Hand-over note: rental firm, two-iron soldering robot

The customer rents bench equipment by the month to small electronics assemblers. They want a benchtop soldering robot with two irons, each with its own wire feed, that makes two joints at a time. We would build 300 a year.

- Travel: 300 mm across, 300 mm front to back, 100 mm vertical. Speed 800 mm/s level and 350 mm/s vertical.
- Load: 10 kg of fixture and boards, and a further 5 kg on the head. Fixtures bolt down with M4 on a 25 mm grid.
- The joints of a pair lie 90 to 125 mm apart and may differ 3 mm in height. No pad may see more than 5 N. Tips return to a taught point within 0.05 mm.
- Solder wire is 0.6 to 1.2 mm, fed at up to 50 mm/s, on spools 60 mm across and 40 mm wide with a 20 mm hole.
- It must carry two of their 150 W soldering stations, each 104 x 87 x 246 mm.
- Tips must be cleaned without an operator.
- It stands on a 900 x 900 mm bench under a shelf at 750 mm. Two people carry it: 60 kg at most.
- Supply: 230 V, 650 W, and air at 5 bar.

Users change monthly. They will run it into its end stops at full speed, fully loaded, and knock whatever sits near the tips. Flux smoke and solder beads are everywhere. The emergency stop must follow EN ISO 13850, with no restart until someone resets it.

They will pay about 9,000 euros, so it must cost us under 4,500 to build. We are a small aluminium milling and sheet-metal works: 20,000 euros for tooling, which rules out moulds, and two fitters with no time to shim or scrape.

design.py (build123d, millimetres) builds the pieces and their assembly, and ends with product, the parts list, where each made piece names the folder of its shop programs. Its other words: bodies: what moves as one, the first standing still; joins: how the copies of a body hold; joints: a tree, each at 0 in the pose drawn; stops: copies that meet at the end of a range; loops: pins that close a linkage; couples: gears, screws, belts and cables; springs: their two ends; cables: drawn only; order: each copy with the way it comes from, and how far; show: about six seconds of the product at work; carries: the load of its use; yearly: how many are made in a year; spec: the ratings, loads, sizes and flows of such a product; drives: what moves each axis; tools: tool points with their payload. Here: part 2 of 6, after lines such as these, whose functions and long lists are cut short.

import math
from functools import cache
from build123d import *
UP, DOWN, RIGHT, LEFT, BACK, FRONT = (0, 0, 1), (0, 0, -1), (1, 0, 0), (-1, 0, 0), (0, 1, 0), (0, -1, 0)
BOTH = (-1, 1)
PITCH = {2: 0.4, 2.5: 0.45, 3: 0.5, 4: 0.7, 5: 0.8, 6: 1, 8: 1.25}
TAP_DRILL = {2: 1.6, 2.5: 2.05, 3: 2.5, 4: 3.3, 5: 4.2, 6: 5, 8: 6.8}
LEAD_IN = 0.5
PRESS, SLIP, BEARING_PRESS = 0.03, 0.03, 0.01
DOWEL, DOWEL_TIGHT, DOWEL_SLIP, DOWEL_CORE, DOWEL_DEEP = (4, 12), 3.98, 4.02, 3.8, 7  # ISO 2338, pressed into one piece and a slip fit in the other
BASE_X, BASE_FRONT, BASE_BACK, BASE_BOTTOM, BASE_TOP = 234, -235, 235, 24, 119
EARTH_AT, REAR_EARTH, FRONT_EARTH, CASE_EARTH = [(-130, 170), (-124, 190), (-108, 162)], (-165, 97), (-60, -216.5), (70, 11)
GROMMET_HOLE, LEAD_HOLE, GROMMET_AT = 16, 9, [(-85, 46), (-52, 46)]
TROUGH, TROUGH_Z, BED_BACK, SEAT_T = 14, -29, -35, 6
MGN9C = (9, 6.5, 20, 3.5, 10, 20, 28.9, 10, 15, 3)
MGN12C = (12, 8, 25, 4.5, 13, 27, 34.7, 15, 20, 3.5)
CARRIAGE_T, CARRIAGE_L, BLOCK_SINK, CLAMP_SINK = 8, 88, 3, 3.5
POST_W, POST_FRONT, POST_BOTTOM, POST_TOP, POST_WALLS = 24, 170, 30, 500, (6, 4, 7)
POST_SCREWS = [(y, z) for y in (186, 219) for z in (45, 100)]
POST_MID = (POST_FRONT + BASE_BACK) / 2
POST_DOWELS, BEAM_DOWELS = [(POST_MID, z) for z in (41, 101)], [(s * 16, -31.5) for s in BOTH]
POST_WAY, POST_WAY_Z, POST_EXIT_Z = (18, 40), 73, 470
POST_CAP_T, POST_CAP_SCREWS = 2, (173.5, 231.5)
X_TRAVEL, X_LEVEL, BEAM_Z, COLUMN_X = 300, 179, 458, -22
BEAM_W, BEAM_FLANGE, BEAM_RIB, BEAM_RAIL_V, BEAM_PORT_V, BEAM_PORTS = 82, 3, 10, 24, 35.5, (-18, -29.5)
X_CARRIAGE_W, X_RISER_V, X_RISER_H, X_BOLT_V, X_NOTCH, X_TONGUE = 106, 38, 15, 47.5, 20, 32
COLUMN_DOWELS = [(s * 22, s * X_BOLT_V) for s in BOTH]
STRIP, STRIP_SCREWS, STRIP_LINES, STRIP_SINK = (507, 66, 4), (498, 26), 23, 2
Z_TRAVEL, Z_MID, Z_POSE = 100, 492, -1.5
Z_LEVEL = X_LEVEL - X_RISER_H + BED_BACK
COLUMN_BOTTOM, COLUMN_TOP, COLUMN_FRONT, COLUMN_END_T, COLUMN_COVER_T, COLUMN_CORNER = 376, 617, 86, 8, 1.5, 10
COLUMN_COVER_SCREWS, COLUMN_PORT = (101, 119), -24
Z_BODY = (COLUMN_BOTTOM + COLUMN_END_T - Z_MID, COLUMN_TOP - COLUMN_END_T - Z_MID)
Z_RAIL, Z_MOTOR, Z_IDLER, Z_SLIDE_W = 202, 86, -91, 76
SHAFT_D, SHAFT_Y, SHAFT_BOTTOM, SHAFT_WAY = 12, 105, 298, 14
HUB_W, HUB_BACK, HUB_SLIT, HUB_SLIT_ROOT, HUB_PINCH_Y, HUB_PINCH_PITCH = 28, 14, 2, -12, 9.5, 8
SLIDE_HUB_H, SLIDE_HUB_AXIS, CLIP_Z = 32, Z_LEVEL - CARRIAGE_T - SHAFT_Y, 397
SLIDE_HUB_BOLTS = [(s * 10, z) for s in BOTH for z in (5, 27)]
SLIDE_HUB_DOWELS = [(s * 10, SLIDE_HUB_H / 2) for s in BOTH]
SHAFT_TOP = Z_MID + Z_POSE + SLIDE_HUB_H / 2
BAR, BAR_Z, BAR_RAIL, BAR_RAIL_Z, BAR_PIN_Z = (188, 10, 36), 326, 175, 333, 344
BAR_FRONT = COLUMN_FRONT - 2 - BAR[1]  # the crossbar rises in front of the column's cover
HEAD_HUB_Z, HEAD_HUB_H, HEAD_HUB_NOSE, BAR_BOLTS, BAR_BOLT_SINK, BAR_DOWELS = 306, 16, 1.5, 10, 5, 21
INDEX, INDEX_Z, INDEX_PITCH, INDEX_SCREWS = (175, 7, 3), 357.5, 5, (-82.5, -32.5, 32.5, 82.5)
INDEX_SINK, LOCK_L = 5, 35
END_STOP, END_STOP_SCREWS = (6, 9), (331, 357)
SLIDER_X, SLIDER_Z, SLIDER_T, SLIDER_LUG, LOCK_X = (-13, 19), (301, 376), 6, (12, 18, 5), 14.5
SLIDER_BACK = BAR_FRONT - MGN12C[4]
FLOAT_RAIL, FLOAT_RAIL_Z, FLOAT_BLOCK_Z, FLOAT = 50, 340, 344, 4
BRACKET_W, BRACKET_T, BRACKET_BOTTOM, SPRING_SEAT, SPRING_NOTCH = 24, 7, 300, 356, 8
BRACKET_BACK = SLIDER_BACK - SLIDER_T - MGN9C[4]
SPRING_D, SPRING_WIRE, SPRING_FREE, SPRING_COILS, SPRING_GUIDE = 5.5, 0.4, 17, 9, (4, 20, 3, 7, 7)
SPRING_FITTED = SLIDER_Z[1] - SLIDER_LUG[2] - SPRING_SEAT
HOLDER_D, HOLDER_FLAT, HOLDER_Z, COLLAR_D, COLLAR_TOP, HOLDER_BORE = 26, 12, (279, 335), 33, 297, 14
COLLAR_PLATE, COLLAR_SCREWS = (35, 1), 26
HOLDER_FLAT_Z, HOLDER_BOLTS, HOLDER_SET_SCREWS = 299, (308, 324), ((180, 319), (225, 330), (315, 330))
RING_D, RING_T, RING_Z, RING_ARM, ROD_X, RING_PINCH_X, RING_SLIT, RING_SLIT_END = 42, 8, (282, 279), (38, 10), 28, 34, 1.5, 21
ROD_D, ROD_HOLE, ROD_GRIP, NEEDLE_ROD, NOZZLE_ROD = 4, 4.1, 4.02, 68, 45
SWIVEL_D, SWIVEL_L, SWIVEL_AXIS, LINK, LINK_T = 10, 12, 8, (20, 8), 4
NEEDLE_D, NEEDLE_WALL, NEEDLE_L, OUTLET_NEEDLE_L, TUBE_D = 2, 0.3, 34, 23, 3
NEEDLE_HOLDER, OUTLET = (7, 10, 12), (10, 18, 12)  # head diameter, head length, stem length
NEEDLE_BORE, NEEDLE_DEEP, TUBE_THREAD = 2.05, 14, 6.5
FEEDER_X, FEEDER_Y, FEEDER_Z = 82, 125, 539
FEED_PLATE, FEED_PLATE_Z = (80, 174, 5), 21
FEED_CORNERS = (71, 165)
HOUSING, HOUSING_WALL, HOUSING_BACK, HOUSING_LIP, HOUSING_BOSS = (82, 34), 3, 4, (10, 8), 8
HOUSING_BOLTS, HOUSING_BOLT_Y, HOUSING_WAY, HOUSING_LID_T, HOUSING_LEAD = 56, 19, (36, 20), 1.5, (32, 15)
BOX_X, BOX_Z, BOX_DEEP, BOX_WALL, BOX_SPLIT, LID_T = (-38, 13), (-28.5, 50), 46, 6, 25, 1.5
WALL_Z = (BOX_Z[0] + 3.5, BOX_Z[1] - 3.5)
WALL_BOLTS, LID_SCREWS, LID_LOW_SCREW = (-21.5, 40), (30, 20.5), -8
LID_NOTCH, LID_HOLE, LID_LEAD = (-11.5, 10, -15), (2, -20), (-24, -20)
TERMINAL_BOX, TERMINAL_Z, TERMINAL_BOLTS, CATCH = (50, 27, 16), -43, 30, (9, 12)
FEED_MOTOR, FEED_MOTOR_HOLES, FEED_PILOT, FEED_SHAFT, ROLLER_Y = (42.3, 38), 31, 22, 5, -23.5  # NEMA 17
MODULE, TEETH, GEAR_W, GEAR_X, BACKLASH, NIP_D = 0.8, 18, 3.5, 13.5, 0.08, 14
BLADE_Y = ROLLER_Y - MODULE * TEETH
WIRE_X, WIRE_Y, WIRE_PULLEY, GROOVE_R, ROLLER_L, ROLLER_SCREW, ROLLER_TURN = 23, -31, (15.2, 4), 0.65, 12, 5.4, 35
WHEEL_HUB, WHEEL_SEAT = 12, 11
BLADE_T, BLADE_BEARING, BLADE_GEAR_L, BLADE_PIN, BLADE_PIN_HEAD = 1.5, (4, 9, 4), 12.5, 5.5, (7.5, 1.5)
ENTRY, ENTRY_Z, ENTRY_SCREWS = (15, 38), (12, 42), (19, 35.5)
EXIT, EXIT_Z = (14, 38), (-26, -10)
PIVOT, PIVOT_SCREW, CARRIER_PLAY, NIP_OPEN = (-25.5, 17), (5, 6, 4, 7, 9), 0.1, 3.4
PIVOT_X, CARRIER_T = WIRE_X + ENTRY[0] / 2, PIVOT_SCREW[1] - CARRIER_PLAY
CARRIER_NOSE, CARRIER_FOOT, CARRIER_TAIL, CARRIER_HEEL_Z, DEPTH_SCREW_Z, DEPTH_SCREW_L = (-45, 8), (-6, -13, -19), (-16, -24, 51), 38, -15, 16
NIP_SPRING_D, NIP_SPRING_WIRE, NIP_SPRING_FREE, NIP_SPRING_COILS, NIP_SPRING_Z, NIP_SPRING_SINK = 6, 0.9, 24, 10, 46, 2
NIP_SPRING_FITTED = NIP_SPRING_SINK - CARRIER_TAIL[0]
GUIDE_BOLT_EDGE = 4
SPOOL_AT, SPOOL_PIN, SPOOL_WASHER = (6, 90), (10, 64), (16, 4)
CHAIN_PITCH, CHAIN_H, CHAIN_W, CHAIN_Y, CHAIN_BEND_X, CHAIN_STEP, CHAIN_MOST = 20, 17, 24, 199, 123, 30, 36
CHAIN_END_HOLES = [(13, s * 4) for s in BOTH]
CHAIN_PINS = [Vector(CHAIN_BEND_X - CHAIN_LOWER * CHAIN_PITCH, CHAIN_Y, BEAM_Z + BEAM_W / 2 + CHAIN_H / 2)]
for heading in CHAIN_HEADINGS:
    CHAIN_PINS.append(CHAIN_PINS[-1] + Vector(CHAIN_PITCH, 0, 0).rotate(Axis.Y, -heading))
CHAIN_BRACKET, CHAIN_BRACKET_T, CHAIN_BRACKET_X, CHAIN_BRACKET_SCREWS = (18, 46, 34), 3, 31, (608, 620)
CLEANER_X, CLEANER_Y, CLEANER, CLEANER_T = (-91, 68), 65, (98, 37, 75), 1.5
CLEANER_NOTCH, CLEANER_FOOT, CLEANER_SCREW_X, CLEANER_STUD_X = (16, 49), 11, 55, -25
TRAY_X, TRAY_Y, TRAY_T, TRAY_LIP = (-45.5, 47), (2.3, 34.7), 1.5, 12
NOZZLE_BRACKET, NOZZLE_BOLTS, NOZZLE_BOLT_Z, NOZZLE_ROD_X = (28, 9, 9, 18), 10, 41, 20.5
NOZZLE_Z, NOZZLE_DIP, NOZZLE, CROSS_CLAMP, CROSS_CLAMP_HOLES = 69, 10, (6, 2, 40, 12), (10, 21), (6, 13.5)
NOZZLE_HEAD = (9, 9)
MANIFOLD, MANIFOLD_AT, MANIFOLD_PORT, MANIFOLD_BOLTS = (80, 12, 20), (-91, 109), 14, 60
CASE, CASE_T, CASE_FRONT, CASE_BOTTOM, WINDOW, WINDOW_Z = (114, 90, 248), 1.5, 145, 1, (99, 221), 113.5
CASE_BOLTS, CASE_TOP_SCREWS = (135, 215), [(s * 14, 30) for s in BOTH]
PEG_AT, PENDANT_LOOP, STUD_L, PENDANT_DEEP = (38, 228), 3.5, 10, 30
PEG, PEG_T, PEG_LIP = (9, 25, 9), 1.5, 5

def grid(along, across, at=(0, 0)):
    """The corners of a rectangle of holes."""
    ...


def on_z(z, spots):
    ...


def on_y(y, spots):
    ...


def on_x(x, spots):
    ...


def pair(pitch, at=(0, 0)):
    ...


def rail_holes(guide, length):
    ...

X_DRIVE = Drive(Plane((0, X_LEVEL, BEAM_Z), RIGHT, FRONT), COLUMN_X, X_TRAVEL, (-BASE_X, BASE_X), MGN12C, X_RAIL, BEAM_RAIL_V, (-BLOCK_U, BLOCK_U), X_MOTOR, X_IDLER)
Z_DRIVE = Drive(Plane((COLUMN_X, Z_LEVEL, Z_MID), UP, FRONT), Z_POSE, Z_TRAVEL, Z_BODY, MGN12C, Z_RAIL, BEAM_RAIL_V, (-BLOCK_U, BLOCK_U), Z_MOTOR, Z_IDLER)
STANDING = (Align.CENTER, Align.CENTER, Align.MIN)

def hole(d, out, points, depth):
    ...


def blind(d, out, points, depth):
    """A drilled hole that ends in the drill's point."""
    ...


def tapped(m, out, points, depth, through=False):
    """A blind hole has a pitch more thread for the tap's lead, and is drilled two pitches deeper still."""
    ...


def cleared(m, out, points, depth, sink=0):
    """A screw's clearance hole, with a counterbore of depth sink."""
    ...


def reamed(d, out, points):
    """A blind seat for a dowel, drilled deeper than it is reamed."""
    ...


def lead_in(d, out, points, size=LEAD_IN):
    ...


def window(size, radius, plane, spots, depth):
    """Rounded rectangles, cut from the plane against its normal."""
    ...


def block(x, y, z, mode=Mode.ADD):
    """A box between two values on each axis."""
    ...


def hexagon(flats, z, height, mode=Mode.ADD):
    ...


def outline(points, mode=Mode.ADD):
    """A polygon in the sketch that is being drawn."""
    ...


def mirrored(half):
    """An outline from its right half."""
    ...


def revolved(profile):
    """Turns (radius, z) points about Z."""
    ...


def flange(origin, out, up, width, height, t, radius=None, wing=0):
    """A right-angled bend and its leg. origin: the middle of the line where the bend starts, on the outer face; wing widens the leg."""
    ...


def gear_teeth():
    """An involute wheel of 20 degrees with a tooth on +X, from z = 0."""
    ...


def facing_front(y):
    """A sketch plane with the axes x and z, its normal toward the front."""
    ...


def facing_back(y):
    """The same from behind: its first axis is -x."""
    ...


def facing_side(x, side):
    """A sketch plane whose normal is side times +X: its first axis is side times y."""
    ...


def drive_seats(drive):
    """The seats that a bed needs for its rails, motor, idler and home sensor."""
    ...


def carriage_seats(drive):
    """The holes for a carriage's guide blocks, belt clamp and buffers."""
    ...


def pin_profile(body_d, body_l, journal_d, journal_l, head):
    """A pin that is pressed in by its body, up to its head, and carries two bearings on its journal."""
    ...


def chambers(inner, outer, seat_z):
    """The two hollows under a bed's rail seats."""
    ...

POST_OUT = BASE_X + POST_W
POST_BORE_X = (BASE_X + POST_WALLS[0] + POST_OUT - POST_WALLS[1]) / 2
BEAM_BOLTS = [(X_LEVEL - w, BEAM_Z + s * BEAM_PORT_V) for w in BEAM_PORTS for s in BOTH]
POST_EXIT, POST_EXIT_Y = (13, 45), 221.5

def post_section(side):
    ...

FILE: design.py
def make_post(side):
    """Hollow, for the harness. Its bolts bear on the inner wall and are reached through the outer one."""
    inner, outer, ends = POST_WALLS
    out, inward = (side, 0, 0), facing_side(side * BASE_X, -side)
    with BuildPart() as part:
        extrude(post_section(side), amount=POST_TOP - POST_BOTTOM)
        for m, spots, way in ((6, POST_SCREWS, 10.5), (5, BEAM_BOLTS, 9)):
            cleared(m, (-side, 0, 0), on_x(side * BASE_X, spots), inner)
            hole(way, out, on_x(side * POST_OUT, spots), outer)
        hole(DOWEL_SLIP, (-side, 0, 0), on_x(side * BASE_X, POST_DOWELS + [(X_LEVEL - w, BEAM_Z + v) for v, w in BEAM_DOWELS]), inner)
        tapped(4, out, [(side * POST_OUT, POST_MID, z) for z in CASE_BOLTS], outer, through=True)
        window(POST_WAY, 6, inward, [(-side * POST_MID, POST_WAY_Z)], inner)
        if side < 0:
            window(POST_EXIT, 5.5, inward, [(POST_EXIT_Y, POST_EXIT_Z)], inner)
        else:
            window(POST_EXIT, 5.5, facing_back(BASE_BACK), [(-POST_BORE_X, POST_EXIT_Z)], ends)
        tapped(3, FRONT, [(side * STRIP_SCREWS[0] / 2, POST_FRONT, BEAM_Z + s * STRIP_SCREWS[1] / 2) for s in BOTH], ends, through=True)
        tapped(3, UP, [(side * (BASE_X + POST_W / 2), y, POST_TOP) for y in POST_CAP_SCREWS], 7)
    return part.part


def make_left_post():
    return make_post(-1)


def make_right_post():
    return make_post(1)


def make_post_cap():
    with BuildPart() as part:
        with BuildSketch():
            RectangleRounded(POST_W, BASE_BACK - POST_FRONT, 1)
        extrude(amount=POST_CAP_T)
        cleared(3, UP, [(0, y - POST_MID, POST_CAP_T) for y in POST_CAP_SCREWS], POST_CAP_T)
    return part.part


def beam_section():
    """One die for the bridge beam and the column."""
    edge, top = BEAM_W / 2, X_DRIVE.land
    with BuildSketch(Plane.YZ) as section:
        outline(mirrored([(edge, BED_BACK), (edge, -1), (edge - BEAM_FLANGE, -1), (edge - BEAM_FLANGE, top), (TROUGH, top), (TROUGH, TROUGH_Z)]))
        chambers(TROUGH + 4, edge - BEAM_RIB, X_DRIVE.seat)
    return section.sketch


CHAIN_FIXED_SCREWS = [(CHAIN_PINS[0].X - x, CHAIN_Y + y) for x, y in CHAIN_END_HOLES]


def make_beam():
    with BuildPart() as part:
        extrude(beam_section(), amount=BASE_X, both=True)
        drive_seats(X_DRIVE)
        for s in BOTH:
            tapped(5, (s, 0, 0), [(s * BASE_X, t * BEAM_PORT_V, w) for t in BOTH for w in BEAM_PORTS], 12)
            reamed(DOWEL_TIGHT, (s, 0, 0), on_x(s * BASE_X, BEAM_DOWELS))
        tapped(3, BACK, [(x, BEAM_W / 2, X_LEVEL - y) for x, y in CHAIN_FIXED_SCREWS], 6)
    return part.part


def make_x_carriage():
    """Reaches round the cover strip to the column; the notch clears the Z tensioner, and the tongues carry the buffers out to the posts."""
    edge = X_CARRIAGE_W / 2
    with BuildPart() as part:
        with BuildSketch(Plane.YZ):
            outline(mirrored([(edge, 0), (edge, X_RISER_H), (X_RISER_V, X_RISER_H), (X_RISER_V, CARRIAGE_T)]))
        extrude(amount=CARRIAGE_L / 2, both=True)
        with BuildSketch() as plate:
            Rectangle(CARRIAGE_L, 2 * X_RISER_V)
            Rectangle(2 * X_DRIVE.span[1], X_TONGUE)
            fillet([v for v in plate.vertices() if (abs(v.X), abs(v.Y)) == (CARRIAGE_L / 2, X_TONGUE / 2)], 7)
        extrude(amount=CARRIAGE_T)
        window((X_NOTCH, 2 * (edge - X_RISER_V + 6)), 5.5, Plane.XY.offset(X_RISER_H), [(0, -edge)], X_RISER_H)
        carriage_seats(X_DRIVE)
        cleared(5, UP, on_z(X_RISER_H, grid(2 * BEAM_PORT_V, 2 * X_BOLT_V)), X_RISER_H)
        hole(DOWEL_TIGHT, UP, on_z(X_RISER_H, COLUMN_DOWELS), X_RISER_H)
    return part.part


def strip_section():
    edge, t = STRIP[1] / 2, STRIP[2]
    with BuildSketch(Plane.YZ) as section:
        outline(mirrored([(edge, 0), (edge, t - 1.5), (STRIP_LINES + 1, t)]))
        with Locations(*pair(2 * STRIP_LINES, (0, t))):
            Rectangle(1, 1, mode=Mode.SUBTRACT)
    return section.sketch


def make_cover_strip():
    """Its screws are sunk, as the feeders pass 2 mm in front of it."""
    with BuildPart() as part:
        extrude(strip_section(), amount=STRIP[0] / 2, both=True)
        cleared(3, UP, on_z(STRIP[2], grid(*STRIP_SCREWS)), STRIP[2], sink=STRIP_SINK)
    return part.part


# Column and Z axis

HOUSING_Y, HOUSING_Z = FEEDER_Y + FEED_PLATE[2], FEEDER_Z + FEED_PLATE_Z
COLUMN_BACK = Z_LEVEL - BED_BACK


def make_column():
    with BuildPart() as part:
        extrude(Pos(Z_BODY[0], 0, 0) * beam_section(), amount=Z_BODY[1] - Z_BODY[0])
        drive_seats(Z_DRIVE)
        tapped(5, DOWN, on_z(BED_BACK, grid(2 * X_BOLT_V, 2 * BEAM_PORT_V, (BEAM_Z - Z_MID, 0))), 11)
        hole(DOWEL_SLIP, DOWN, [(BEAM_Z - Z_MID + v, -u, BED_BACK) for u, v in COLUMN_DOWELS], TROUGH_Z - BED_BACK)
        for s, end in zip(BOTH, Z_BODY):
            tapped(4, (s, 0, 0), [(end, t * BEAM_PORT_V, COLUMN_PORT) for t in BOTH], 9)
            tapped(4, (0, s, 0), on_y(s * BEAM_W / 2, pair(HOUSING_BOLTS, (HOUSING_Z - Z_MID, Z_LEVEL - HOUSING_Y - HOUSING_BOLT_Y))), 6)
    return part.part


def make_column_end(foot):
    """Closes the column and carries the cover. The head shaft passes the lower one with 1 mm all round: the rails alone guide it."""
    edge, inner, step, t = BEAM_W / 2, BEAM_W / 2 - COLUMN_COVER_T, Z_LEVEL + 1, COLUMN_END_T
    with BuildPart() as part:
        with BuildSketch() as plate:
            outline(mirrored([(inner, COLUMN_FRONT + COLUMN_COVER_T), (inner, step + 3), (edge, step + 8), (edge, COLUMN_BACK)]))
            fillet(plate.vertices().group_by(Axis.Y)[0], COLUMN_CORNER - COLUMN_COVER_T + 0.3)
        extrude(amount=t)
        cleared(4, UP, on_z(t, pair(2 * BEAM_PORT_V, (0, Z_LEVEL - COLUMN_PORT))), t, sink=4.2)
        for s in BOTH:
            tapped(3, (s, 0, 0), [(s * inner, y, t / 2) for y in COLUMN_COVER_SCREWS], 6)
        if foot:
            hole(SHAFT_WAY, UP, [(0, SHAFT_Y, t)], t)
    return part.part


def make_column_top():
    return make_column_end(False)


def make_column_foot():
    return make_column_end(True)


def make_column_cover():
    high, flat, deep, t = COLUMN_TOP - COLUMN_BOTTOM, BEAM_W / 2 - COLUMN_CORNER, Z_LEVEL + 0.7 - COLUMN_FRONT, COLUMN_COVER_T
    with BuildPart() as part:
        with BuildSketch(facing_front(0)):
            Rectangle(2 * flat, high)
        extrude(amount=-t)
        for s in BOTH:
            flange((s * flat, 0, 0), (s, 0, 0), BACK, high, deep, t, COLUMN_CORNER - t)
            cleared(3, (s, 0, 0), [(s * BEAM_W / 2, y - COLUMN_FRONT, e * (high - COLUMN_END_T) / 2) for y in COLUMN_COVER_SCREWS for e in BOTH], t)
    return part.part


def make_z_slide():
    with BuildPart() as part:
        with BuildSketch():
            with Locations((sum(Z_DRIVE.span) / 2, 0)):
                RectangleRounded(Z_DRIVE.span[1] - Z_DRIVE.span[0], Z_SLIDE_W, 2)
        extrude(amount=CARRIAGE_T)
        carriage_seats(Z_DRIVE)
        tapped(4, UP, [(z - SLIDE_HUB_H / 2, x, CARRIAGE_T) for x, z in SLIDE_HUB_BOLTS], CARRIAGE_T, through=True)
        hole(DOWEL_TIGHT, UP, [(z - SLIDE_HUB_H / 2, x, CARRIAGE_T) for x, z in SLIDE_HUB_DOWELS], CARRIAGE_T)
    return part.part


def pinch_screws(high):
    return [(HUB_PINCH_Y, (high + s * HUB_PINCH_PITCH) / 2) for s in BOTH]


def shaft_jaws(high):
    """Bore, slit and pinch screws of a clamp on the head shaft. The slit runs on through the bore, so that both jaws can close;
    they slide on a cross pin, which sets the shaft's height and heading."""
    jaw = (HUB_W - HUB_SLIT) / 2
    hole(SHAFT_D, UP, [(0, 0, high)], high)
    lead_in(SHAFT_D, UP, [(0, 0, high)])
    lead_in(SHAFT_D, DOWN, [(0, 0, 0)])
    block((-HUB_SLIT / 2, HUB_SLIT / 2), (HUB_SLIT_ROOT, HUB_BACK), (0, high), Mode.SUBTRACT)
    hole(DOWEL_SLIP, RIGHT, [(HUB_W / 2, 0, high / 2)], HUB_W)
    cleared(4, RIGHT, on_x(HUB_W / 2, pinch_screws(high)), jaw)
    tapped(4, LEFT, on_x(-HUB_W / 2, pinch_screws(high)), jaw, through=True)


def make_slide_clamp():
    with BuildPart() as part:
        block((-HUB_W / 2, HUB_W / 2), (-SLIDE_HUB_AXIS, HUB_BACK), (0, SLIDE_HUB_H))
        shaft_jaws(SLIDE_HUB_H)
        cleared(4, BACK, on_y(HUB_BACK, SLIDE_HUB_BOLTS), SLIDE_HUB_AXIS + HUB_BACK)
        reamed(DOWEL_SLIP, FRONT, on_y(-SLIDE_HUB_AXIS, SLIDE_HUB_DOWELS))
    return part.part


BAR_SEAT = BAR_Z - HEAD_HUB_Z
BAR_BOLT_SPOTS, BAR_DOWEL_SPOTS = (pair(pitch, (0, BAR_FRONT + BAR[1] / 2 - SHAFT_Y)) for pitch in (BAR_BOLTS, BAR_DOWELS))


def make_head_clamp():
    """The crossbar stands on its nose; its jaws lie lower, to pass under the column at the top of the stroke."""
    nose, step = BAR_FRONT - HEAD_HUB_NOSE - SHAFT_Y, BAR_FRONT + BAR[1] - SHAFT_Y
    with BuildPart() as part:
        with BuildSketch(Plane.YZ):
            outline([(nose, 0), (HUB_BACK, 0), (HUB_BACK, HEAD_HUB_H), (step, HEAD_HUB_H), (step, BAR_SEAT), (nose, BAR_SEAT)])
        extrude(amount=HUB_W / 2, both=True)
        shaft_jaws(HEAD_HUB_H)
        cleared(4, DOWN, on_z(0, BAR_BOLT_SPOTS), BAR_SEAT, sink=BAR_BOLT_SINK)
        reamed(DOWEL_TIGHT, UP, on_z(BAR_SEAT, BAR_DOWEL_SPOTS))
    return part.part


def rod_profile(d, length, edge=LEAD_IN):
    return [(0, 0), (d / 2 - edge, 0), (d / 2, edge), (d / 2, length - edge), (d / 2 - edge, length), (0, length)]


def make_rod(d, length):
    with BuildPart() as part:
        revolved(rod_profile(d, length))
    return part.part


SHAFT_L = SHAFT_TOP - SHAFT_BOTTOM
SHAFT_PINS = (SHAFT_L - SLIDE_HUB_H / 2, HEAD_HUB_Z + HEAD_HUB_H / 2 - SHAFT_BOTTOM)


def make_head_shaft():
    with BuildPart() as part:
        revolved(rod_profile(SHAFT_D - SLIP, SHAFT_L))
        hole(DOWEL_TIGHT, RIGHT, [(SHAFT_D / 2, 0, z) for z in SHAFT_PINS], SHAFT_D)
    return part.part


# Head

END_STOP_X = (BAR[0] - END_STOP[0]) / 2
STOP_PIN_D = 3


def make_crossbar():
    long, t, high = BAR
    with BuildPart() as part:
        with BuildSketch(facing_front(0)):
            with Locations((0, BAR_Z + high / 2)):
                Rectangle(long, high)
        extrude(amount=-t)
        tapped(3, FRONT, [(x, 0, BAR_RAIL_Z) for x in rail_holes(MGN12C, BAR_RAIL)] + [(s * END_STOP_X, 0, z) for s in BOTH for z in END_STOP_SCREWS], t, through=True)
        tapped(4, DOWN, on_z(BAR_Z, pair(BAR_BOLTS, (0, t / 2))), 10.5)
        reamed(DOWEL_SLIP, DOWN, on_z(BAR_Z, pair(BAR_DOWELS, (0, t / 2))))
        cleared(3, BACK, [(x, t, INDEX_Z) for x in INDEX_SCREWS], t, sink=INDEX_SINK)
        hole(STOP_PIN_D - 0.02, FRONT, [(0, 0, BAR_PIN_Z)], t)
    return part.part


def make_index_strip():
    """The pitch locks bear on it; its notches count the pitch of the irons."""
    long, high, t = INDEX
    with BuildPart() as part:
        with BuildSketch(facing_front(0)):
            Rectangle(long, high)
            with Locations((0, -high / 2 - 0.7)):
                with GridLocations(INDEX_PITCH, 1, long // INDEX_PITCH - 2, 1):
                    Circle(1.6, mode=Mode.SUBTRACT)
        extrude(amount=t)
        tapped(3, BACK, [(x, 0, 0) for x in INDEX_SCREWS], t, through=True)
    return part.part


def make_end_stop():
    wide, deep = END_STOP
    with BuildPart() as part:
        with BuildSketch(facing_front(0)):
            with Locations((0, BAR_Z + BAR[2] / 2)):
                Rectangle(wide, BAR[2])
        extrude(amount=deep)
        cleared(3, FRONT, [(0, -deep, z) for z in END_STOP_SCREWS], deep)
    return part.part


SPRING_Y = BRACKET_BACK - BRACKET_T / 2
SLIDER_FRONT = SLIDER_BACK - SLIDER_T
SLIDER_BOLTS = grid(MGN12C[7], MGN12C[8], (0, BAR_RAIL_Z))
FLOAT_RAIL_SCREWS = [(0, FLOAT_RAIL_Z + z) for z in rail_holes(MGN9C, FLOAT_RAIL)]
BRACKET_BOLTS = grid(MGN9C[8], MGN9C[7], (0, FLOAT_BLOCK_Z))


def make_slider():
    """Rides on the crossbar's rail and carries the iron's sprung guide; the lug holds the spring."""
    (wide, reach, thick), top, neck = SLIDER_LUG, SLIDER_Z[1], SLIDER_Z[1] - 8
    with BuildPart() as part:
        with BuildSketch(facing_front(SLIDER_BACK)) as plate:
            outline([(SLIDER_X[0], SLIDER_Z[0]), (SLIDER_X[1], SLIDER_Z[0]), (SLIDER_X[1], neck - 6), (wide / 2, neck), (wide / 2, top), (-wide / 2, top), (-wide / 2, neck), (SLIDER_X[0], neck - 5)])
            fillet([v for v in plate.vertices() if v.Y == neck], 3.5)
        extrude(amount=SLIDER_T)
        block((-wide / 2, wide / 2), (SLIDER_FRONT - reach, SLIDER_FRONT), (top - thick, top))
        cleared(3, FRONT, on_y(SLIDER_FRONT, SLIDER_BOLTS), SLIDER_T, sink=BLOCK_SINK)
        tapped(3, FRONT, on_y(SLIDER_FRONT, FLOAT_RAIL_SCREWS), SLIDER_T, through=True)
        tapped(4, FRONT, [(LOCK_X, SLIDER_FRONT, INDEX_Z)], SLIDER_T, through=True)
        cleared(SPRING_GUIDE[0], UP, [(0, SPRING_Y, top)], thick)
    return part.part


def make_iron_bracket():
    """Its two horns meet the slider's lug when the tip is pushed up by FLOAT."""
    edge, horn, front = BRACKET_W / 2, SLIDER_Z[1] - SLIDER_LUG[2] - FLOAT, BRACKET_BACK - BRACKET_T
    with BuildPart() as part:
        with BuildSketch(facing_front(BRACKET_BACK)):
            outline(mirrored([(edge, BRACKET_BOTTOM), (edge, horn - 6), (edge - 4, horn)]))
            with Locations((0, SPRING_SEAT + 10)):
                RectangleRounded(SPRING_NOTCH + 2, 20, 1.6, mode=Mode.SUBTRACT)
        extrude(amount=BRACKET_T)
        cleared(3, FRONT, on_y(front, BRACKET_BOLTS), BRACKET_T, sink=3.5)
        cleared(3, BACK, [(0, BRACKET_BACK, z) for z in HOLDER_BOLTS], BRACKET_T, sink=3.5)
        tapped(3, UP, [(0, SPRING_Y, SPRING_SEAT)], 8)
    return part.part


def make_iron_spring():
    return make_tube(SPRING_D, SPRING_D - 2 * SPRING_WIRE, SPRING_FITTED)


HOLDER_PROFILE = [(HOLDER_BORE / 2, HOLDER_Z[0]), (COLLAR_D / 2 - 0.05 - LEAD_IN, HOLDER_Z[0]), (COLLAR_D / 2 - 0.05, HOLDER_Z[0] + LEAD_IN), (COLLAR_D / 2 - 0.05, COLLAR_TOP - 1), (COLLAR_D / 2 - 1, COLLAR_TOP),
                  (HOLDER_D / 2, COLLAR_TOP), (HOLDER_D / 2, HOLDER_Z[1] - 1), (HOLDER_D / 2 - 1, HOLDER_Z[1]), (HOLDER_BORE / 2, HOLDER_Z[1])]
HOLDER_GRIPS = [(Vector(RIGHT).rotate(Axis.Z, turn), Vector(0, 0, z)) for turn, z in HOLDER_SET_SCREWS]


def make_iron_holder():
    with BuildPart() as part:
        revolved(HOLDER_PROFILE)
        lead_in(HOLDER_BORE, UP, [(0, 0, HOLDER_Z[1])])
        block((-HOLDER_D, HOLDER_D), (HOLDER_FLAT, HOLDER_D), (HOLDER_FLAT_Z, HOLDER_Z[1]), Mode.SUBTRACT)
        tapped(3, BACK, [(0, HOLDER_FLAT, z) for z in HOLDER_BOLTS], HOLDER_FLAT - 4, through=True)
        for out, level in HOLDER_GRIPS:
            tapped(4, out, [level + out * HOLDER_D / 2], HOLDER_D / 2 - 4, through=True)
        tapped(2, DOWN, on_z(HOLDER_Z[0], pair(COLLAR_SCREWS)), 4.5)
    return part.part


def make_collar_plate():
    """Under the holder; it catches the clamp ring when that is loosened."""
    d, t = COLLAR_PLATE
    with BuildPart() as part:
        with BuildSketch():
            Circle(d / 2)
            Circle(HOLDER_BORE / 2 + 0.5, mode=Mode.SUBTRACT)
        extrude(amount=t)
        cleared(2, UP, on_z(t, pair(COLLAR_SCREWS)), t)
    return part.part


def make_clamp_ring():
    """Turns on the holder's collar to bring the needle round the tip; its slit arm grips the rod."""
    reach, wide = RING_ARM
    mid, jaw = RING_T / 2, (wide - RING_SLIT) / 2
    with BuildPart() as part:
        with BuildSketch() as ring:
            Circle(RING_D / 2)
            Rectangle(reach, wide, align=(Align.MIN, Align.CENTER))
            fillet([v for v in ring.vertices() if 0 < v.X < RING_D / 2 and abs(abs(v.Y) - wide / 2) < 0.01], 3.5)
            with Locations((ROD_X, 0)):
                Circle(ROD_GRIP / 2, mode=Mode.SUBTRACT)
            with Locations((reach, 0)):
                SlotCenterToCenter(2 * (reach - RING_SLIT_END), RING_SLIT, mode=Mode.SUBTRACT)
        extrude(amount=RING_T)
        hole(COLLAR_D, UP, [(0, 0, RING_T)], RING_T)
        lead_in(COLLAR_D, UP, [(0, 0, RING_T)])
        for out in (LEFT, FRONT):
            tapped(4, out, [Vector(out) * RING_D / 2 + (0, 0, mid)], 6, through=True)
        cleared(3, FRONT, [(RING_PINCH_X, -wide / 2, mid)], jaw)
        tapped(3, BACK, [(RING_PINCH_X, wide / 2, mid)], jaw, through=True)
    return part.part


def make_needle_rod():
    return make_rod(ROD_D, NEEDLE_ROD)


def make_swivel():
    """Pivots on a screw in its face at z = 0; what it holds passes along X."""
    with BuildPart() as part:
        revolved(rod_profile(SWIVEL_D, SWIVEL_L))
        hole(ROD_HOLE, RIGHT, [(SWIVEL_D / 2, 0, SWIVEL_AXIS)], SWIVEL_D)
        tapped(3, DOWN, [(0, 0, 0)], SWIVEL_AXIS, through=True)
        tapped(3, BACK, [(0, SWIVEL_D / 2, SWIVEL_AXIS)], SWIVEL_D / 2, through=True)
    return part.part


def make_needle_link():
    with BuildPart() as part:
        with BuildSketch():
            SlotCenterToCenter(LINK[0], LINK[1])
        extrude(amount=LINK_T)
        cleared(3, UP, on_z(LINK_T, pair(LINK[0])), LINK_T)
    return part.part


def tube_end_profile(head_d, head_l, stem_l):
    r, stem = head_d / 2, ROD_D / 2
    return [(0, -head_l), (r - 1, -head_l), (r, 1 - head_l), (r, -LEAD_IN), (r - LEAD_IN, 0), (stem, 0), (stem, stem_l - 1), (stem - 0.5, stem_l), (0, stem_l)]


def tube_socket(head_l, stem_l):
    """How far the tube's socket is plain before its thread."""
    return head_l + stem_l - NEEDLE_DEEP - TUBE_THREAD - 3 * PITCH[TUBE_D]


def make_tube_end(head_d, head_l, stem_l):
    """The PTFE tube is screwed into its head, where it takes the thread's form; a needle is soldered into its stem."""
    plain = tube_socket(head_l, stem_l)
    with BuildPart() as part:
        revolved(tube_end_profile(head_d, head_l, stem_l))
        hole(NEEDLE_BORE, UP, [(0, 0, stem_l)], head_l + stem_l)
        tapped(TUBE_D, DOWN, [(0, 0, -head_l)], plain + TUBE_THREAD)
        if plain:
            hole(TUBE_D + 0.1, DOWN, [(0, 0, -head_l)], plain)
    return part.part


def make_needle_holder():
    return make_tube_end(*NEEDLE_HOLDER)


def make_tube(d, bore, length):
    with BuildPart() as part:
        with BuildSketch():
            Circle(d / 2)
            Circle(bore / 2, mode=Mode.SUBTRACT)
        extrude(amount=length)
    return part.part


def make_needle():
    return make_tube(NEEDLE_D, NEEDLE_D - 2 * NEEDLE_WALL, NEEDLE_L)


# Wire feeders

WALL_X = (BOX_X[0] + BOX_WALL / 2, BOX_X[1] - BOX_WALL / 2)
CARRIER_MID = PIVOT_X + PIVOT_SCREW[1] / 2
BOX_MID = sum(BOX_X) / 2
WALL_SCREWS = [(x, z) for x in WALL_X for z in WALL_BOLTS]
GUIDE_SCREWS = [[(WIRE_X, low + GUIDE_BOLT_EDGE), (WIRE_X, high - GUIDE_BOLT_EDGE)] for low, high in (ENTRY_Z, EXIT_Z)]
TERMINAL_SCREWS = pair(TERMINAL_BOLTS, (BOX_MID, TERMINAL_Z))
CATCH_AT = (LID_NOTCH[0], BOX_Z[0] - 1.5 - CATCH[1] / 2)
HOUSING_LID_SCREWS = pair(HOUSING[0] - HOUSING_BOSS, (0, HOUSING[1] - HOUSING_BOSS / 2))
CHAIN_BRACKET_BOLTS = [(CHAIN_BRACKET_X - COLUMN_X - FEEDER_X, z - HOUSING_Z) for z in CHAIN_BRACKET_SCREWS]


def housing_section():
    edge, deep, (lip, lip_deep) = HOUSING[0] / 2, HOUSING[1], HOUSING_LIP
    wall, rib = edge - HOUSING_WALL, edge - HOUSING_BOSS
    with BuildSketch() as section:
        outline(mirrored([(edge, deep), (edge, 0), (edge - lip, 0), (edge - lip, lip_deep), (wall, lip_deep), (wall, deep - HOUSING_BOSS), (rib, deep - HOUSING_BOSS), (rib, deep - HOUSING_BACK)]))
    return section.sketch


def make_feeder_housing():
    """Bolted by its -X wall to the column; turned end for end, it fits the other side."""
    edge, half = HOUSING[0] / 2, FEED_PLATE[1] / 2
    bolts = [(HOUSING_BOLT_Y, s * HOUSING_BOLTS / 2) for s in BOTH]
    with BuildPart() as part:
        extrude(housing_section(), amount=half, both=True)
        tapped(3, FRONT, on_y(0, grid(*FEED_CORNERS)), HOUSING_LIP[1], through=True)
        cleared(4, LEFT, on_x(-edge, bolts), HOUSING_WALL)
        hole(7.5, RIGHT, on_x(edge, bolts), HOUSING_WALL)
        window(HOUSING_WAY, 8, facing_back(HOUSING[1]), [(0, s * HOUSING_BOLTS / 2) for s in BOTH], HOUSING_BACK)
        tapped(3, BACK, on_y(HOUSING[1], CHAIN_BRACKET_BOLTS), HOUSING_BACK, through=True)
        for s in BOTH:
            tapped(3, (0, 0, s), on_z(s * half, HOUSING_LID_SCREWS), 6)
    return part.part


def make_housing_lid():
    with BuildPart() as part:
        with BuildSketch():
            with Locations((0, HOUSING[1] / 2)):
                RectangleRounded(*HOUSING, 1)
        extrude(amount=HOUSING_LID_T / 2, both=True)
        cleared(3, UP, on_z(HOUSING_LID_T / 2, HOUSING_LID_SCREWS), HOUSING_LID_T)
        hole(LEAD_HOLE, UP, [(-HOUSING_LEAD[0], HOUSING_LEAD[1], HOUSING_LID_T / 2)], HOUSING_LID_T)
    return part.part


def make_feeder_plate():
    wide, high, t = FEED_PLATE
    with BuildPart() as part:
        with BuildSketch(facing_front(0)):
            with Locations((0, FEED_PLATE_Z)):
                RectangleRounded(wide, high, 1.5)
        extrude(amount=-t)
        cleared(3, FRONT, on_y(0, grid(*FEED_CORNERS, (0, FEED_PLATE_Z)) + GUIDE_SCREWS[0] + GUIDE_SCREWS[1] + TERMINAL_SCREWS), t)
        cleared(3, BACK, on_y(t, WALL_SCREWS), t, sink=3.2)
        hole(NIP_SPRING_D + 0.5, FRONT, [(CARRIER_MID, 0, NIP_SPRING_Z)], NIP_SPRING_SINK)
        cleared(4, FRONT, on_y(0, [SPOOL_AT]), t)
    return part.part


def make_feeder_wall(motor):
    with BuildPart() as part:
        with BuildSketch(Plane.YZ):
            with Locations((-BOX_DEEP / 2, sum(WALL_Z) / 2)):
                Rectangle(BOX_DEEP, WALL_Z[1] - WALL_Z[0])
        extrude(amount=BOX_WALL / 2, both=True)
        tapped(3, BACK, [(0, 0, z) for z in WALL_BOLTS], 7)
        tapped(2.5, FRONT, [(0, -BOX_DEEP, z) for z in LID_SCREWS], 5)
        if motor:
            tapped(2.5, FRONT, [(0, -BOX_DEEP, LID_LOW_SCREW)], 5)
            hole(FEED_PILOT + 0.1, LEFT, [(-BOX_WALL / 2, ROLLER_Y, 0)], BOX_WALL)
            lead_in(FEED_PILOT + 0.1, LEFT, [(-BOX_WALL / 2, ROLLER_Y, 0)])
            cleared(3, RIGHT, on_x(BOX_WALL / 2, grid(FEED_MOTOR_HOLES, FEED_MOTOR_HOLES, (ROLLER_Y, 0))), BOX_WALL, sink=3.2)
    return part.part


def make_motor_wall():
    return make_feeder_wall(True)


def make_outer_wall():
    return make_feeder_wall(False)


UPPER_LID_SCREWS = [(x, LID_SCREWS[0]) for x in WALL_X]
LOWER_LID_SCREWS = [(x, LID_SCREWS[1]) for x in WALL_X] + [(WALL_X[1], LID_LOW_SCREW)]
LID_FRONT = -BOX_DEEP - LID_T


def make_upper_lid():
    wide, bend = BOX_X[1] - BOX_X[0], BOX_Z[1] - 2 * LID_T
    with BuildPart() as part:
        block(BOX_X, (LID_FRONT, -BOX_DEEP), (BOX_SPLIT + 0.7, bend))
        flange((BOX_MID, LID_FRONT, bend), UP, BACK, wide, -LID_FRONT - 0.5, LID_T)
        cleared(2.5, FRONT, on_y(LID_FRONT, UPPER_LID_SCREWS), LID_T)
        hole(LEAD_HOLE, UP, [(*LID_LEAD, BOX_Z[1])], LID_T)
    return part.part

def make_lower_lid():
    """The notch runs through its flange, so that it draws off forward past the catch."""
    wide, bend = BOX_X[1] - BOX_X[0], BOX_Z[0] + 2 * LID_T
    with BuildPart() as part:
        block(BOX_X, (LID_FRONT, -BOX_DEEP), (bend, BOX_SPLIT - 0.7))
        flange((BOX_MID, LID_FRONT, bend), DOWN, BACK, wide, -LID_FRONT - 0.5, LID_T)
        block((LID_NOTCH[0] - LID_NOTCH[1] / 2, LID_NOTCH[0] + LID_NOTCH[1] / 2), (LID_FRONT, 0), (BOX_Z[0], LID_NOTCH[2]), Mode.SUBTRACT)
        cleared(2.5, FRONT, on_y(LID_FRONT, LOWER_LID_SCREWS), LID_T)
        hole(3.2, FRONT, on_y(LID_FRONT, [LID_HOLE]), LID_T)
    return part.part


def make_feeder_foot():
    """The block under the roller box."""
    wide, high, deep = TERMINAL_BOX
    with BuildPart() as part:
        with BuildSketch(facing_front(0)):
            with Locations((BOX_MID, TERMINAL_Z)):
                RectangleRounded(wide, high, 1)
        extrude(amount=deep)
        tapped(3, BACK, on_y(0, TERMINAL_SCREWS), 7)
        cleared(3, BACK, on_y(0, [CATCH_AT]), deep, sink=6)
    return part.part


def make_lid_catch():
    wide, high = CATCH
    root, low = -TERMINAL_BOX[2], CATCH_AT[1] - high / 2
    with BuildPart() as part:
        with BuildSketch(Plane.YZ):
            outline([(root, low), (root, low + high), (-BOX_DEEP, low + high), (-BOX_DEEP, LID_NOTCH[2] - 0.5), (LID_FRONT - 1, LID_NOTCH[2] - 0.5), (LID_FRONT - 1, low)])
        extrude(amount=wide / 2, both=True)
        tapped(3, BACK, [(0, root, CATCH_AT[1])], 7)
    return part.part


def make_guide_block(size, span, screws, way, set_screws, pivot=None):
    wide, deep = size
    with BuildPart() as part:
        with BuildSketch(facing_front(0)):
            with Locations((WIRE_X, sum(span) / 2)):
                Rectangle(wide, span[1] - span[0])
        extrude(amount=deep)
        hole(way, UP, [(WIRE_X, WIRE_Y, span[1])], span[1] - span[0])
        tapped(3, BACK, on_y(0, screws), 7)
        tapped(3, FRONT, [(WIRE_X, -deep, z) for z in set_screws], deep + WIRE_Y, through=True)
        if pivot:
            tapped(PIVOT_SCREW[2], RIGHT, on_x(PIVOT_X, [pivot]), PIVOT_SCREW[3] + 0.5)
    return part.part


EXIT_SCREW = EXIT_Z[0] + 6


def make_entry_guide():
    return make_guide_block(ENTRY, ENTRY_Z, GUIDE_SCREWS[0], ROD_HOLE, ENTRY_SCREWS, PIVOT)


def make_exit_guide():
    return make_guide_block(EXIT, EXIT_Z, GUIDE_SCREWS[1], ROD_HOLE, [EXIT_SCREW])


ENTRY_TUBE = (4, 1.4, 36)


def make_entry_tube():
    return make_tube(*ENTRY_TUBE)


def make_outlet_needle():
    return make_tube(NEEDLE_D, NEEDLE_D - 2 * NEEDLE_WALL, OUTLET_NEEDLE_L)


def make_outlet():
    return make_tube_end(*OUTLET)


def hub_profile(shoulder, length):
    """A gear's hub, under the roots of its teeth, with a seat and a shoulder for its wheel."""
    hub, r = WHEEL_HUB / 2, (WHEEL_SEAT - SLIP) / 2
    return [(0, GEAR_W), (hub, GEAR_W), (hub, shoulder), (r, shoulder), (r, length - 0.3), (r - 0.3, length), (0, length)]


GROOVE_Z = WIRE_X - GEAR_X
ROLLER_SHOULDER, BLADE_SHOULDER = GROOVE_Z - WIRE_PULLEY[1] / 2, GROOVE_Z - BLADE_T / 2
ROLLER_PROFILE, BLADE_HUB_PROFILE = hub_profile(ROLLER_SHOULDER, ROLLER_L), hub_profile(BLADE_SHOULDER, BLADE_GEAR_L)
BLADE_BEARING_Z, BLADE_LIP = BLADE_GEAR_L - 2 * BLADE_BEARING[2], 7.5


def make_feed_roller():
    """Gear and hub on the motor's shaft. It is slid in line with the blade before its set screw is tightened."""
    with BuildPart() as part:
        gear_teeth()
        revolved(ROLLER_PROFILE)
        hole(FEED_SHAFT, UP, [(0, 0, ROLLER_L)], ROLLER_L)
        tapped(3, RIGHT, [(WHEEL_HUB / 2, 0, ROLLER_SCREW)], WHEEL_HUB / 2 - 1, through=True)
    return part.part


def make_wire_pulley():
    """Its groove takes wire of 0.6 to 1.2, and is too narrow for the thinnest to slip aside from the blade."""
    d, wide = WIRE_PULLEY
    with BuildPart() as part:
        revolved([(WHEEL_SEAT / 2, 0), (d / 2, 0), (d / 2, wide), (WHEEL_SEAT / 2, wide)])
        with Locations((0, 0, wide / 2)):
            Torus(NIP_D / 2 + GROOVE_R, GROOVE_R, mode=Mode.SUBTRACT)
    return part.part


def make_blade_gear():
    with BuildPart() as part:
        gear_teeth()
        revolved(BLADE_HUB_PROFILE)
        hole(BLADE_LIP, UP, [(0, 0, BLADE_GEAR_L)], BLADE_GEAR_L)
        hole(BLADE_BEARING[1] - BEARING_PRESS, UP, [(0, 0, BLADE_GEAR_L)], 2 * BLADE_BEARING[2])
        lead_in(BLADE_BEARING[1] - BEARING_PRESS, UP, [(0, 0, BLADE_GEAR_L)], 0.3)
    return part.part


BLADE_EDGE = [(NIP_D / 2 - 1, 0), (NIP_D / 2, BLADE_T / 2 - 0.05), (NIP_D / 2, BLADE_T / 2 + 0.05), (NIP_D / 2 - 1, BLADE_T)]


def make_blade():
    """A hardened V wheel that grooves the wire as it drives it, so that the flux doesn't spit."""
    with BuildPart() as part:
        revolved([(WHEEL_SEAT / 2, 0), *BLADE_EDGE, (WHEEL_SEAT / 2, BLADE_T)])
    return part.part


CARRIER_OUT = CARRIER_MID + CARRIER_T / 2
BLADE_PIN_PROFILE = pin_profile(BLADE_PIN, CARRIER_OUT - GEAR_X - BLADE_GEAR_L, BLADE_BEARING[0], 2 * BLADE_BEARING[2], BLADE_PIN_HEAD)


def make_blade_pin():
    with BuildPart() as part:
        revolved(BLADE_PIN_PROFILE)
        tapped(2, UP, [(0, 0, BLADE_PIN_PROFILE[-1][1])], 5.5)
    return part.part


def make_blade_carrier():
    """A rocker. The spring behind its tail presses the blade into the wire, as far as the nylon-patched depth screw in its foot allows: a turn is 0.27 at the blade.
    A thumb on the tail opens the nip to 1.4, where the heel meets the plate."""
    (nose, half), (foot_back, foot_front, low), (tail_back, tail_front, top), (y, z) = CARRIER_NOSE, CARRIER_FOOT, CARRIER_TAIL, PIVOT
    turn, front = math.radians(NIP_OPEN), y - 5.5
    heel = y - (y + (CARRIER_HEEL_Z - z) * math.sin(turn)) / math.cos(turn)
    inner = [(tail_back, CARRIER_HEEL_Z), (front, half), (foot_front, -half)]
    with BuildPart() as part:
        with BuildSketch(Plane.YZ) as side:
            outline([(foot_back, low), (heel, CARRIER_HEEL_Z), inner[0], (tail_back, top), (tail_front, top), (tail_front, CARRIER_HEEL_Z), (front, z + 4), inner[1], (nose, half), (nose, -half), inner[2], (foot_front, low)])
            fillet([v for v in side.vertices() if (v.X, v.Y) in inner], 3.5)
        extrude(amount=CARRIER_T / 2, both=True)
        hole(BLADE_PIN, RIGHT, [(CARRIER_T / 2, BLADE_Y, 0)], CARRIER_T)
        lead_in(BLADE_PIN, RIGHT, [(CARRIER_T / 2, BLADE_Y, 0)])
        hole(PIVOT_SCREW[0], RIGHT, on_x(CARRIER_T / 2, [PIVOT]), CARRIER_T)
        tapped(3, FRONT, [(0, foot_front, DEPTH_SCREW_Z)], -foot_front, through=True)
        tapped(2, BACK, [(0, tail_back, NIP_SPRING_Z)], 5.2)
    return part.part


def make_nip_spring():
    """Seated in a pocket of the plate, and on a screw's head in the carrier's tail."""
    return make_tube(NIP_SPRING_D, NIP_SPRING_D - 2 * NIP_SPRING_WIRE, NIP_SPRING_FITTED)


def make_spool_pin():
    with BuildPart() as part:
        revolved(rod_profile(*SPOOL_PIN))
        tapped(4, UP, [(0, 0, SPOOL_PIN[1])], 9)
        tapped(4, DOWN, [(0, 0, 0)], 9)
    return part.part


def make_spool_washer():
    with BuildPart() as part:
        revolved(rod_profile(*SPOOL_WASHER))
        cleared(4, UP, [(0, 0, SPOOL_WASHER[1])], SPOOL_WASHER[1])
    return part.part


CHAIN_TOP = CHAIN_PINS[-1].Z + CHAIN_H / 2
CHAIN_MOVING_SCREWS = [(CHAIN_PINS[-1].X - x, CHAIN_Y + y) for x, y in CHAIN_END_HOLES]


def make_chain_bracket():
    (wide, reach, high), t = CHAIN_BRACKET, CHAIN_BRACKET_T
    with BuildPart() as part:
        block((-wide / 2, wide / 2), (2 * t, reach), (0, t))
        flange((0, 2 * t, 0), FRONT, UP, wide, high, t)
        cleared(3, UP, [(x - CHAIN_BRACKET_X, y - COLUMN_BACK, t) for x, y in CHAIN_MOVING_SCREWS], t)
        cleared(3, BACK, [(0, t, z - CHAIN_TOP) for z in CHAIN_BRACKET_SCREWS], t)
    return part.part


# Tip cleaners


def make_cleaner_stand(screws, studs=()):
    """Floor and back wall of a cleaner, with a foot under each screw. Where the table has no room for a foot, a flush stud reaches down into it."""
    (wide, deep, high), t = CLEANER, CLEANER_T
    with BuildPart() as part:
        with BuildSketch():
            Rectangle(wide, deep - 2 * t, align=(Align.CENTER, Align.MIN))
            with Locations(*[(math.copysign(wide / 2, x), deep / 2) for x in screws]):
                RectangleRounded(2 * CLEANER_FOOT, 20, 3)
        extrude(amount=t)
        flange((0, deep - 2 * t, 0), BACK, UP, wide, high, t)
        cleared(4, UP, [(x, deep / 2, t) for x in screws], t)
        for x in studs:
            hole(4, UP, [(x, deep / 2, t)], t)
        cleared(3, BACK, [(0, deep, CLEANER_NOTCH[1] + 1)], t)
    return part.part


def make_left_cleaner_stand():
    return make_cleaner_stand([CLEANER_SCREW_X], [CLEANER_STUD_X])


def make_right_cleaner_stand():
    return make_cleaner_stand((-CLEANER_SCREW_X, CLEANER_SCREW_X))


NOZZLE_BOLT_SPOTS = [(CLEANER[1] / 2 + s * NOZZLE_BOLTS / 2, NOZZLE_BOLT_Z) for s in BOTH]


def make_cleaner_box():
    """Front and sides, closed against the stand's back wall; the tip comes in through the notch."""
    (wide, deep, high), t, (notch_x, notch_z) = CLEANER, CLEANER_T, CLEANER_NOTCH
    edge, back = wide / 2 - 2 * t, deep - t
    with BuildPart() as part:
        with BuildSketch(facing_front(0)):
            outline([(-edge, t), (edge, t), (edge, high), (notch_x, high), (notch_x, notch_z), (-edge, notch_z)])
        extrude(amount=-t)
        flange((edge, 0, (t + high) / 2), RIGHT, BACK, high - t, back, t)
        flange((-edge, 0, (t + notch_z) / 2), LEFT, BACK, notch_z - t, back, t)
        with BuildSketch(Plane.YZ):
            outline([(back - t, t), (back, t), (back, 2 * t)])
        extrude(amount=wide / 2, both=True, mode=Mode.SUBTRACT)
        hole(4.2, LEFT, on_x(-wide / 2, NOZZLE_BOLT_SPOTS), t)
    return part.part


def make_cleaner_tray():
    """Bare stainless, which solder doesn't wet. The jet blows against its tall end and under its roof, by which it is lifted out and emptied."""
    t, low, top = TRAY_T, CLEANER_T, CLEANER[2]
    (left, right), (front, back) = ((a + 2 * t, b - 2 * t) for a, b in (TRAY_X, TRAY_Y))
    x, y = (left + right) / 2, (front + back) / 2
    with BuildPart() as part:
        block((left, right), (front, back), (low, low + t))
        flange((x, front, low), FRONT, UP, right - left, TRAY_LIP, t)
        flange((x, back, low), BACK, UP, right - left, TRAY_LIP, t)
        flange((left, y, low), LEFT, UP, back - front, TRAY_LIP, t)
        flange((right, y, low), RIGHT, UP, back - front, top - 2 * t - low, t)
        flange((TRAY_X[1], y, top - 2 * t), UP, LEFT, back - front, TRAY_X[1] - CLEANER_NOTCH[0], t)
    return part.part


NOZZLE_ARM_Z = NOZZLE_BOLT_Z + 7


def make_nozzle_bracket():
    reach, thick, foot, deep = NOZZLE_BRACKET
    low, top = NOZZLE_BOLT_Z - 4, NOZZLE_ARM_Z + thick
    with BuildPart() as part:
        with BuildSketch(facing_front(CLEANER[1] / 2)) as side:
            outline([(0, low), (0, NOZZLE_ARM_Z), (-5, top), (-reach, top), (-reach, NOZZLE_ARM_Z), (-foot, NOZZLE_ARM_Z), (-foot, low)])
            fillet([v for v in side.vertices() if (v.X, v.Y) == (-foot, NOZZLE_ARM_Z)], 3.2)
        extrude(amount=deep / 2, both=True)
        cleared(3, LEFT, on_x(-foot, NOZZLE_BOLT_SPOTS), foot)
        hole(ROD_HOLE, UP, [(-NOZZLE_ROD_X, CLEANER[1] / 2, top)], thick)
        tapped(3, LEFT, [(-reach, CLEANER[1] / 2, top - thick / 2)], reach - NOZZLE_ROD_X, through=True)
    return part.part


def make_nozzle_rod():
    return make_rod(ROD_D, NOZZLE_ROD)


def make_cross_clamp():
    """The rod passes along Y and the nozzle across it; a screw in each end locks them."""
    (d, long), (rod, nozzle) = CROSS_CLAMP, CROSS_CLAMP_HOLES
    way = Vector(RIGHT).rotate(Axis.Z, NOZZLE_DIP)
    with BuildPart() as part:
        revolved(rod_profile(d, long))
        hole(ROD_HOLE, BACK, [(0, d / 2, rod)], d)
        hole(NOZZLE[0] + 0.1, way, [way * d / 2 + (0, 0, nozzle)], d)
        tapped(3, DOWN, [(0, 0, 0)], rod, through=True)
        tapped(3, UP, [(0, 0, long)], long - nozzle, through=True)
    return part.part


NOZZLE_PROFILE = [*rod_profile(*NOZZLE_HEAD)[:-1], (NOZZLE[0] / 2, NOZZLE_HEAD[1]), (NOZZLE[0] / 2, NOZZLE[2] - NOZZLE[3]), (1.6, NOZZLE[2]), (0, NOZZLE[2])]


def make_air_nozzle():
    _, jet, long, taper = NOZZLE
    with BuildPart() as part:
        revolved(NOZZLE_PROFILE)
        tapped(5, DOWN, [(0, 0, 0)], 4.5)
        blind(3.5, DOWN, [(0, 0, 0)], long - taper - 2)
        hole(jet, UP, [(0, 0, long)], taper + 2)
    return part.part


def make_manifold():
    long, deep, high = MANIFOLD
    with BuildPart() as part:
        with BuildSketch():
            Rectangle(long, deep)
        extrude(amount=high)
        hole(TAP_DRILL[5], RIGHT, [(long / 2, 0, MANIFOLD_PORT)], long)
        for s in BOTH:
            hole(5, (s, 0, 0), [(s * long / 2, 0, MANIFOLD_PORT)], 6)
        tapped(5, BACK, [(0, deep / 2, MANIFOLD_PORT)], deep / 2, through=True)
        tapped(3, DOWN, on_z(0, pair(MANIFOLD_BOLTS)), 7)
    return part.part


# Temperature controllers


def make_controller_case(side):
    """A sleeve for one soldering station, screwed to the post; the left one carries the pendant's peg. Its earth stud goes in before the paint, and is masked."""
    (wide, deep, high), t = CASE, CASE_T
    edge, top = wide / 2 - 2 * t, high - 2 * t
    bolts = [(POST_MID - CASE_FRONT, z - CASE_BOTTOM) for z in CASE_BOLTS]
    with BuildPart() as part:
        with BuildSketch(facing_front(0)):
            Rectangle(2 * edge, top, align=(Align.CENTER, Align.MIN))
        extrude(amount=-t)
        for s in BOTH:
            flange((s * edge, 0, top / 2), (s, 0, 0), BACK, top, deep, t)
        flange((0, 0, top), UP, BACK, 2 * edge, deep, t, wing=t - 0.3)
        window(WINDOW, 1, facing_front(0), [(0, WINDOW_Z)], t)
        cleared(4, (-side, 0, 0), on_x(-side * wide / 2, bolts), t)
        hole(4, (-side, 0, 0), on_x(-side * wide / 2, [CASE_EARTH]), t)
        hole(8.5, (side, 0, 0), on_x(side * wide / 2, bolts), t)
        cleared(3, UP, on_z(high, CASE_TOP_SCREWS), t)
    return part.part


def make_left_controller_case():
    return make_controller_case(-1)


def make_right_controller_case():
    return make_controller_case(1)


def make_pendant_peg():
    """A strip, spot-welded to the case before the paint, with an upturned lip over which the pendant's loop must be lifted."""
    (wide, reach, high), t, low = PEG, PEG_T, PENDANT_LOOP - PEG_T
    with BuildPart() as part:
        block((-wide / 2, wide / 2), (low, PENDANT_LOOP), (2 * t, reach - 2 * t))
        flange((0, low, 2 * t), DOWN, BACK, wide, high, t)
        flange((0, low, reach - 2 * t), UP, BACK, wide, PEG_LIP + t, t)
    return part.part


# Standard parts


def shank(m, length):
    tip = 0.12 * m
    return [(0, -length), (m / 2 - tip, -length), (m / 2, tip - length), (m / 2, 0)]


@cache
def make_cap_screw(m, length):
    head, key = {2: (3.8, 1.5), 2.5: (4.5, 2), 3: (5.5, 2.5), 4: (7, 3), 5: (8.5, 4), 6: (10, 5)}[m]
    with BuildPart() as part:
        revolved([*shank(m, length), (head / 2, 0), (head / 2, 0.9 * m), (head / 2 - 0.08 * m, m), (0, m)])
        hexagon(key, 0.45 * m, m, Mode.SUBTRACT)
    return part.part


@cache
def make_button_screw(m, length):
    head, key = {2.5: (4.7, 1.5), 3: (5.7, 2), 4: (7.6, 2.5)}[m]
    high = 0.55 * m
    with BuildPart() as part:
        revolved([*shank(m, length), (head / 2, 0), (head / 2, 0.15 * high), (0.45 * head, 0.45 * high), (0.33 * head, 0.8 * high), (0.22 * head, high), (0, high)])
        hexagon(key, 0.35 * high, high, Mode.SUBTRACT)
    return part.part


@cache
def make_set_screw(m, length):
    with BuildPart() as part:
        revolved([*shank(m, length), (0, 0)])
        hexagon(m / 2, -0.45 * m, m, Mode.SUBTRACT)
    return part.part


def make_shoulder_screw(d, long, m, thread, head):
    r, rim = (d - SLIP) / 2, head / 2
    with BuildPart() as part:
        revolved([*[(x, z - long) for x, z in shank(m, thread)], (r, -long), (r, 0), (rim, 0), (rim, 2.7), (rim - 0.3, 3), (0, 3)])
        hexagon(d / 2, 1.2, 3, Mode.SUBTRACT)
    return part.part


def make_thumb_screw(m, length, head):
    with BuildPart() as part:
        revolved([*shank(m, length), (head / 2, 0), (head / 2, 3), (head / 2 - 0.5, 3.5), (0, 3.5)])
        with PolarLocations(head / 2 + 0.2, 16):
            Cylinder(0.55, 3.5, align=STANDING, mode=Mode.SUBTRACT)
    return part.part


def make_nut(m, flats, high):
    with BuildPart() as part:
        hexagon(flats, 0, high)
        hole(m, UP, [(0, 0, high)], high)
    return part.part


def make_lock_nut():
    with BuildPart() as part:
        hexagon(7, 0, 3.2)
        revolved([(0, 3.2), (3.3, 3.2), (2.8, 5), (0, 5)])
        hole(4, UP, [(0, 0, 5)], 5)
    return part.part


def make_clinch_stud(m):
    with BuildPart() as part:
        revolved([(r, -z) for r, z in [*shank(m, STUD_L), (0, 0)]])
    return part.part


def make_clinch_nut():
    with BuildPart() as part:
        revolved([(1.5, -0.9), (2.1, -0.9), (2.1, 0), (3.15, 0), (3.15, 1.5), (1.5, 1.5)])
    return part.part


def make_spacer(high, stud, flats=5.5):
    """A hexagon spacer, male and female M3."""
    with BuildPart() as part:
        hexagon(flats, 0, high)
        revolved([*shank(3, stud), (0, 0)])
        hole(3, UP, [(0, 0, high)], high - 1)
    return part.part


def make_rail(guide, length):
    wide, high, _, sink = guide[:4]
    with BuildPart() as part:
        with BuildSketch(Plane.YZ):
            Rectangle(wide, high, align=(Align.CENTER, Align.MIN))
            with Locations(*pair(wide, (0, high - 2.2))):
                Circle(1, mode=Mode.SUBTRACT)
        extrude(amount=length / 2, both=True)
        spots = [(x, 0, high) for x in rail_holes(guide, length)]
        hole(3.5, UP, spots, high)
        hole(6, UP, spots, sink)
    return part.part
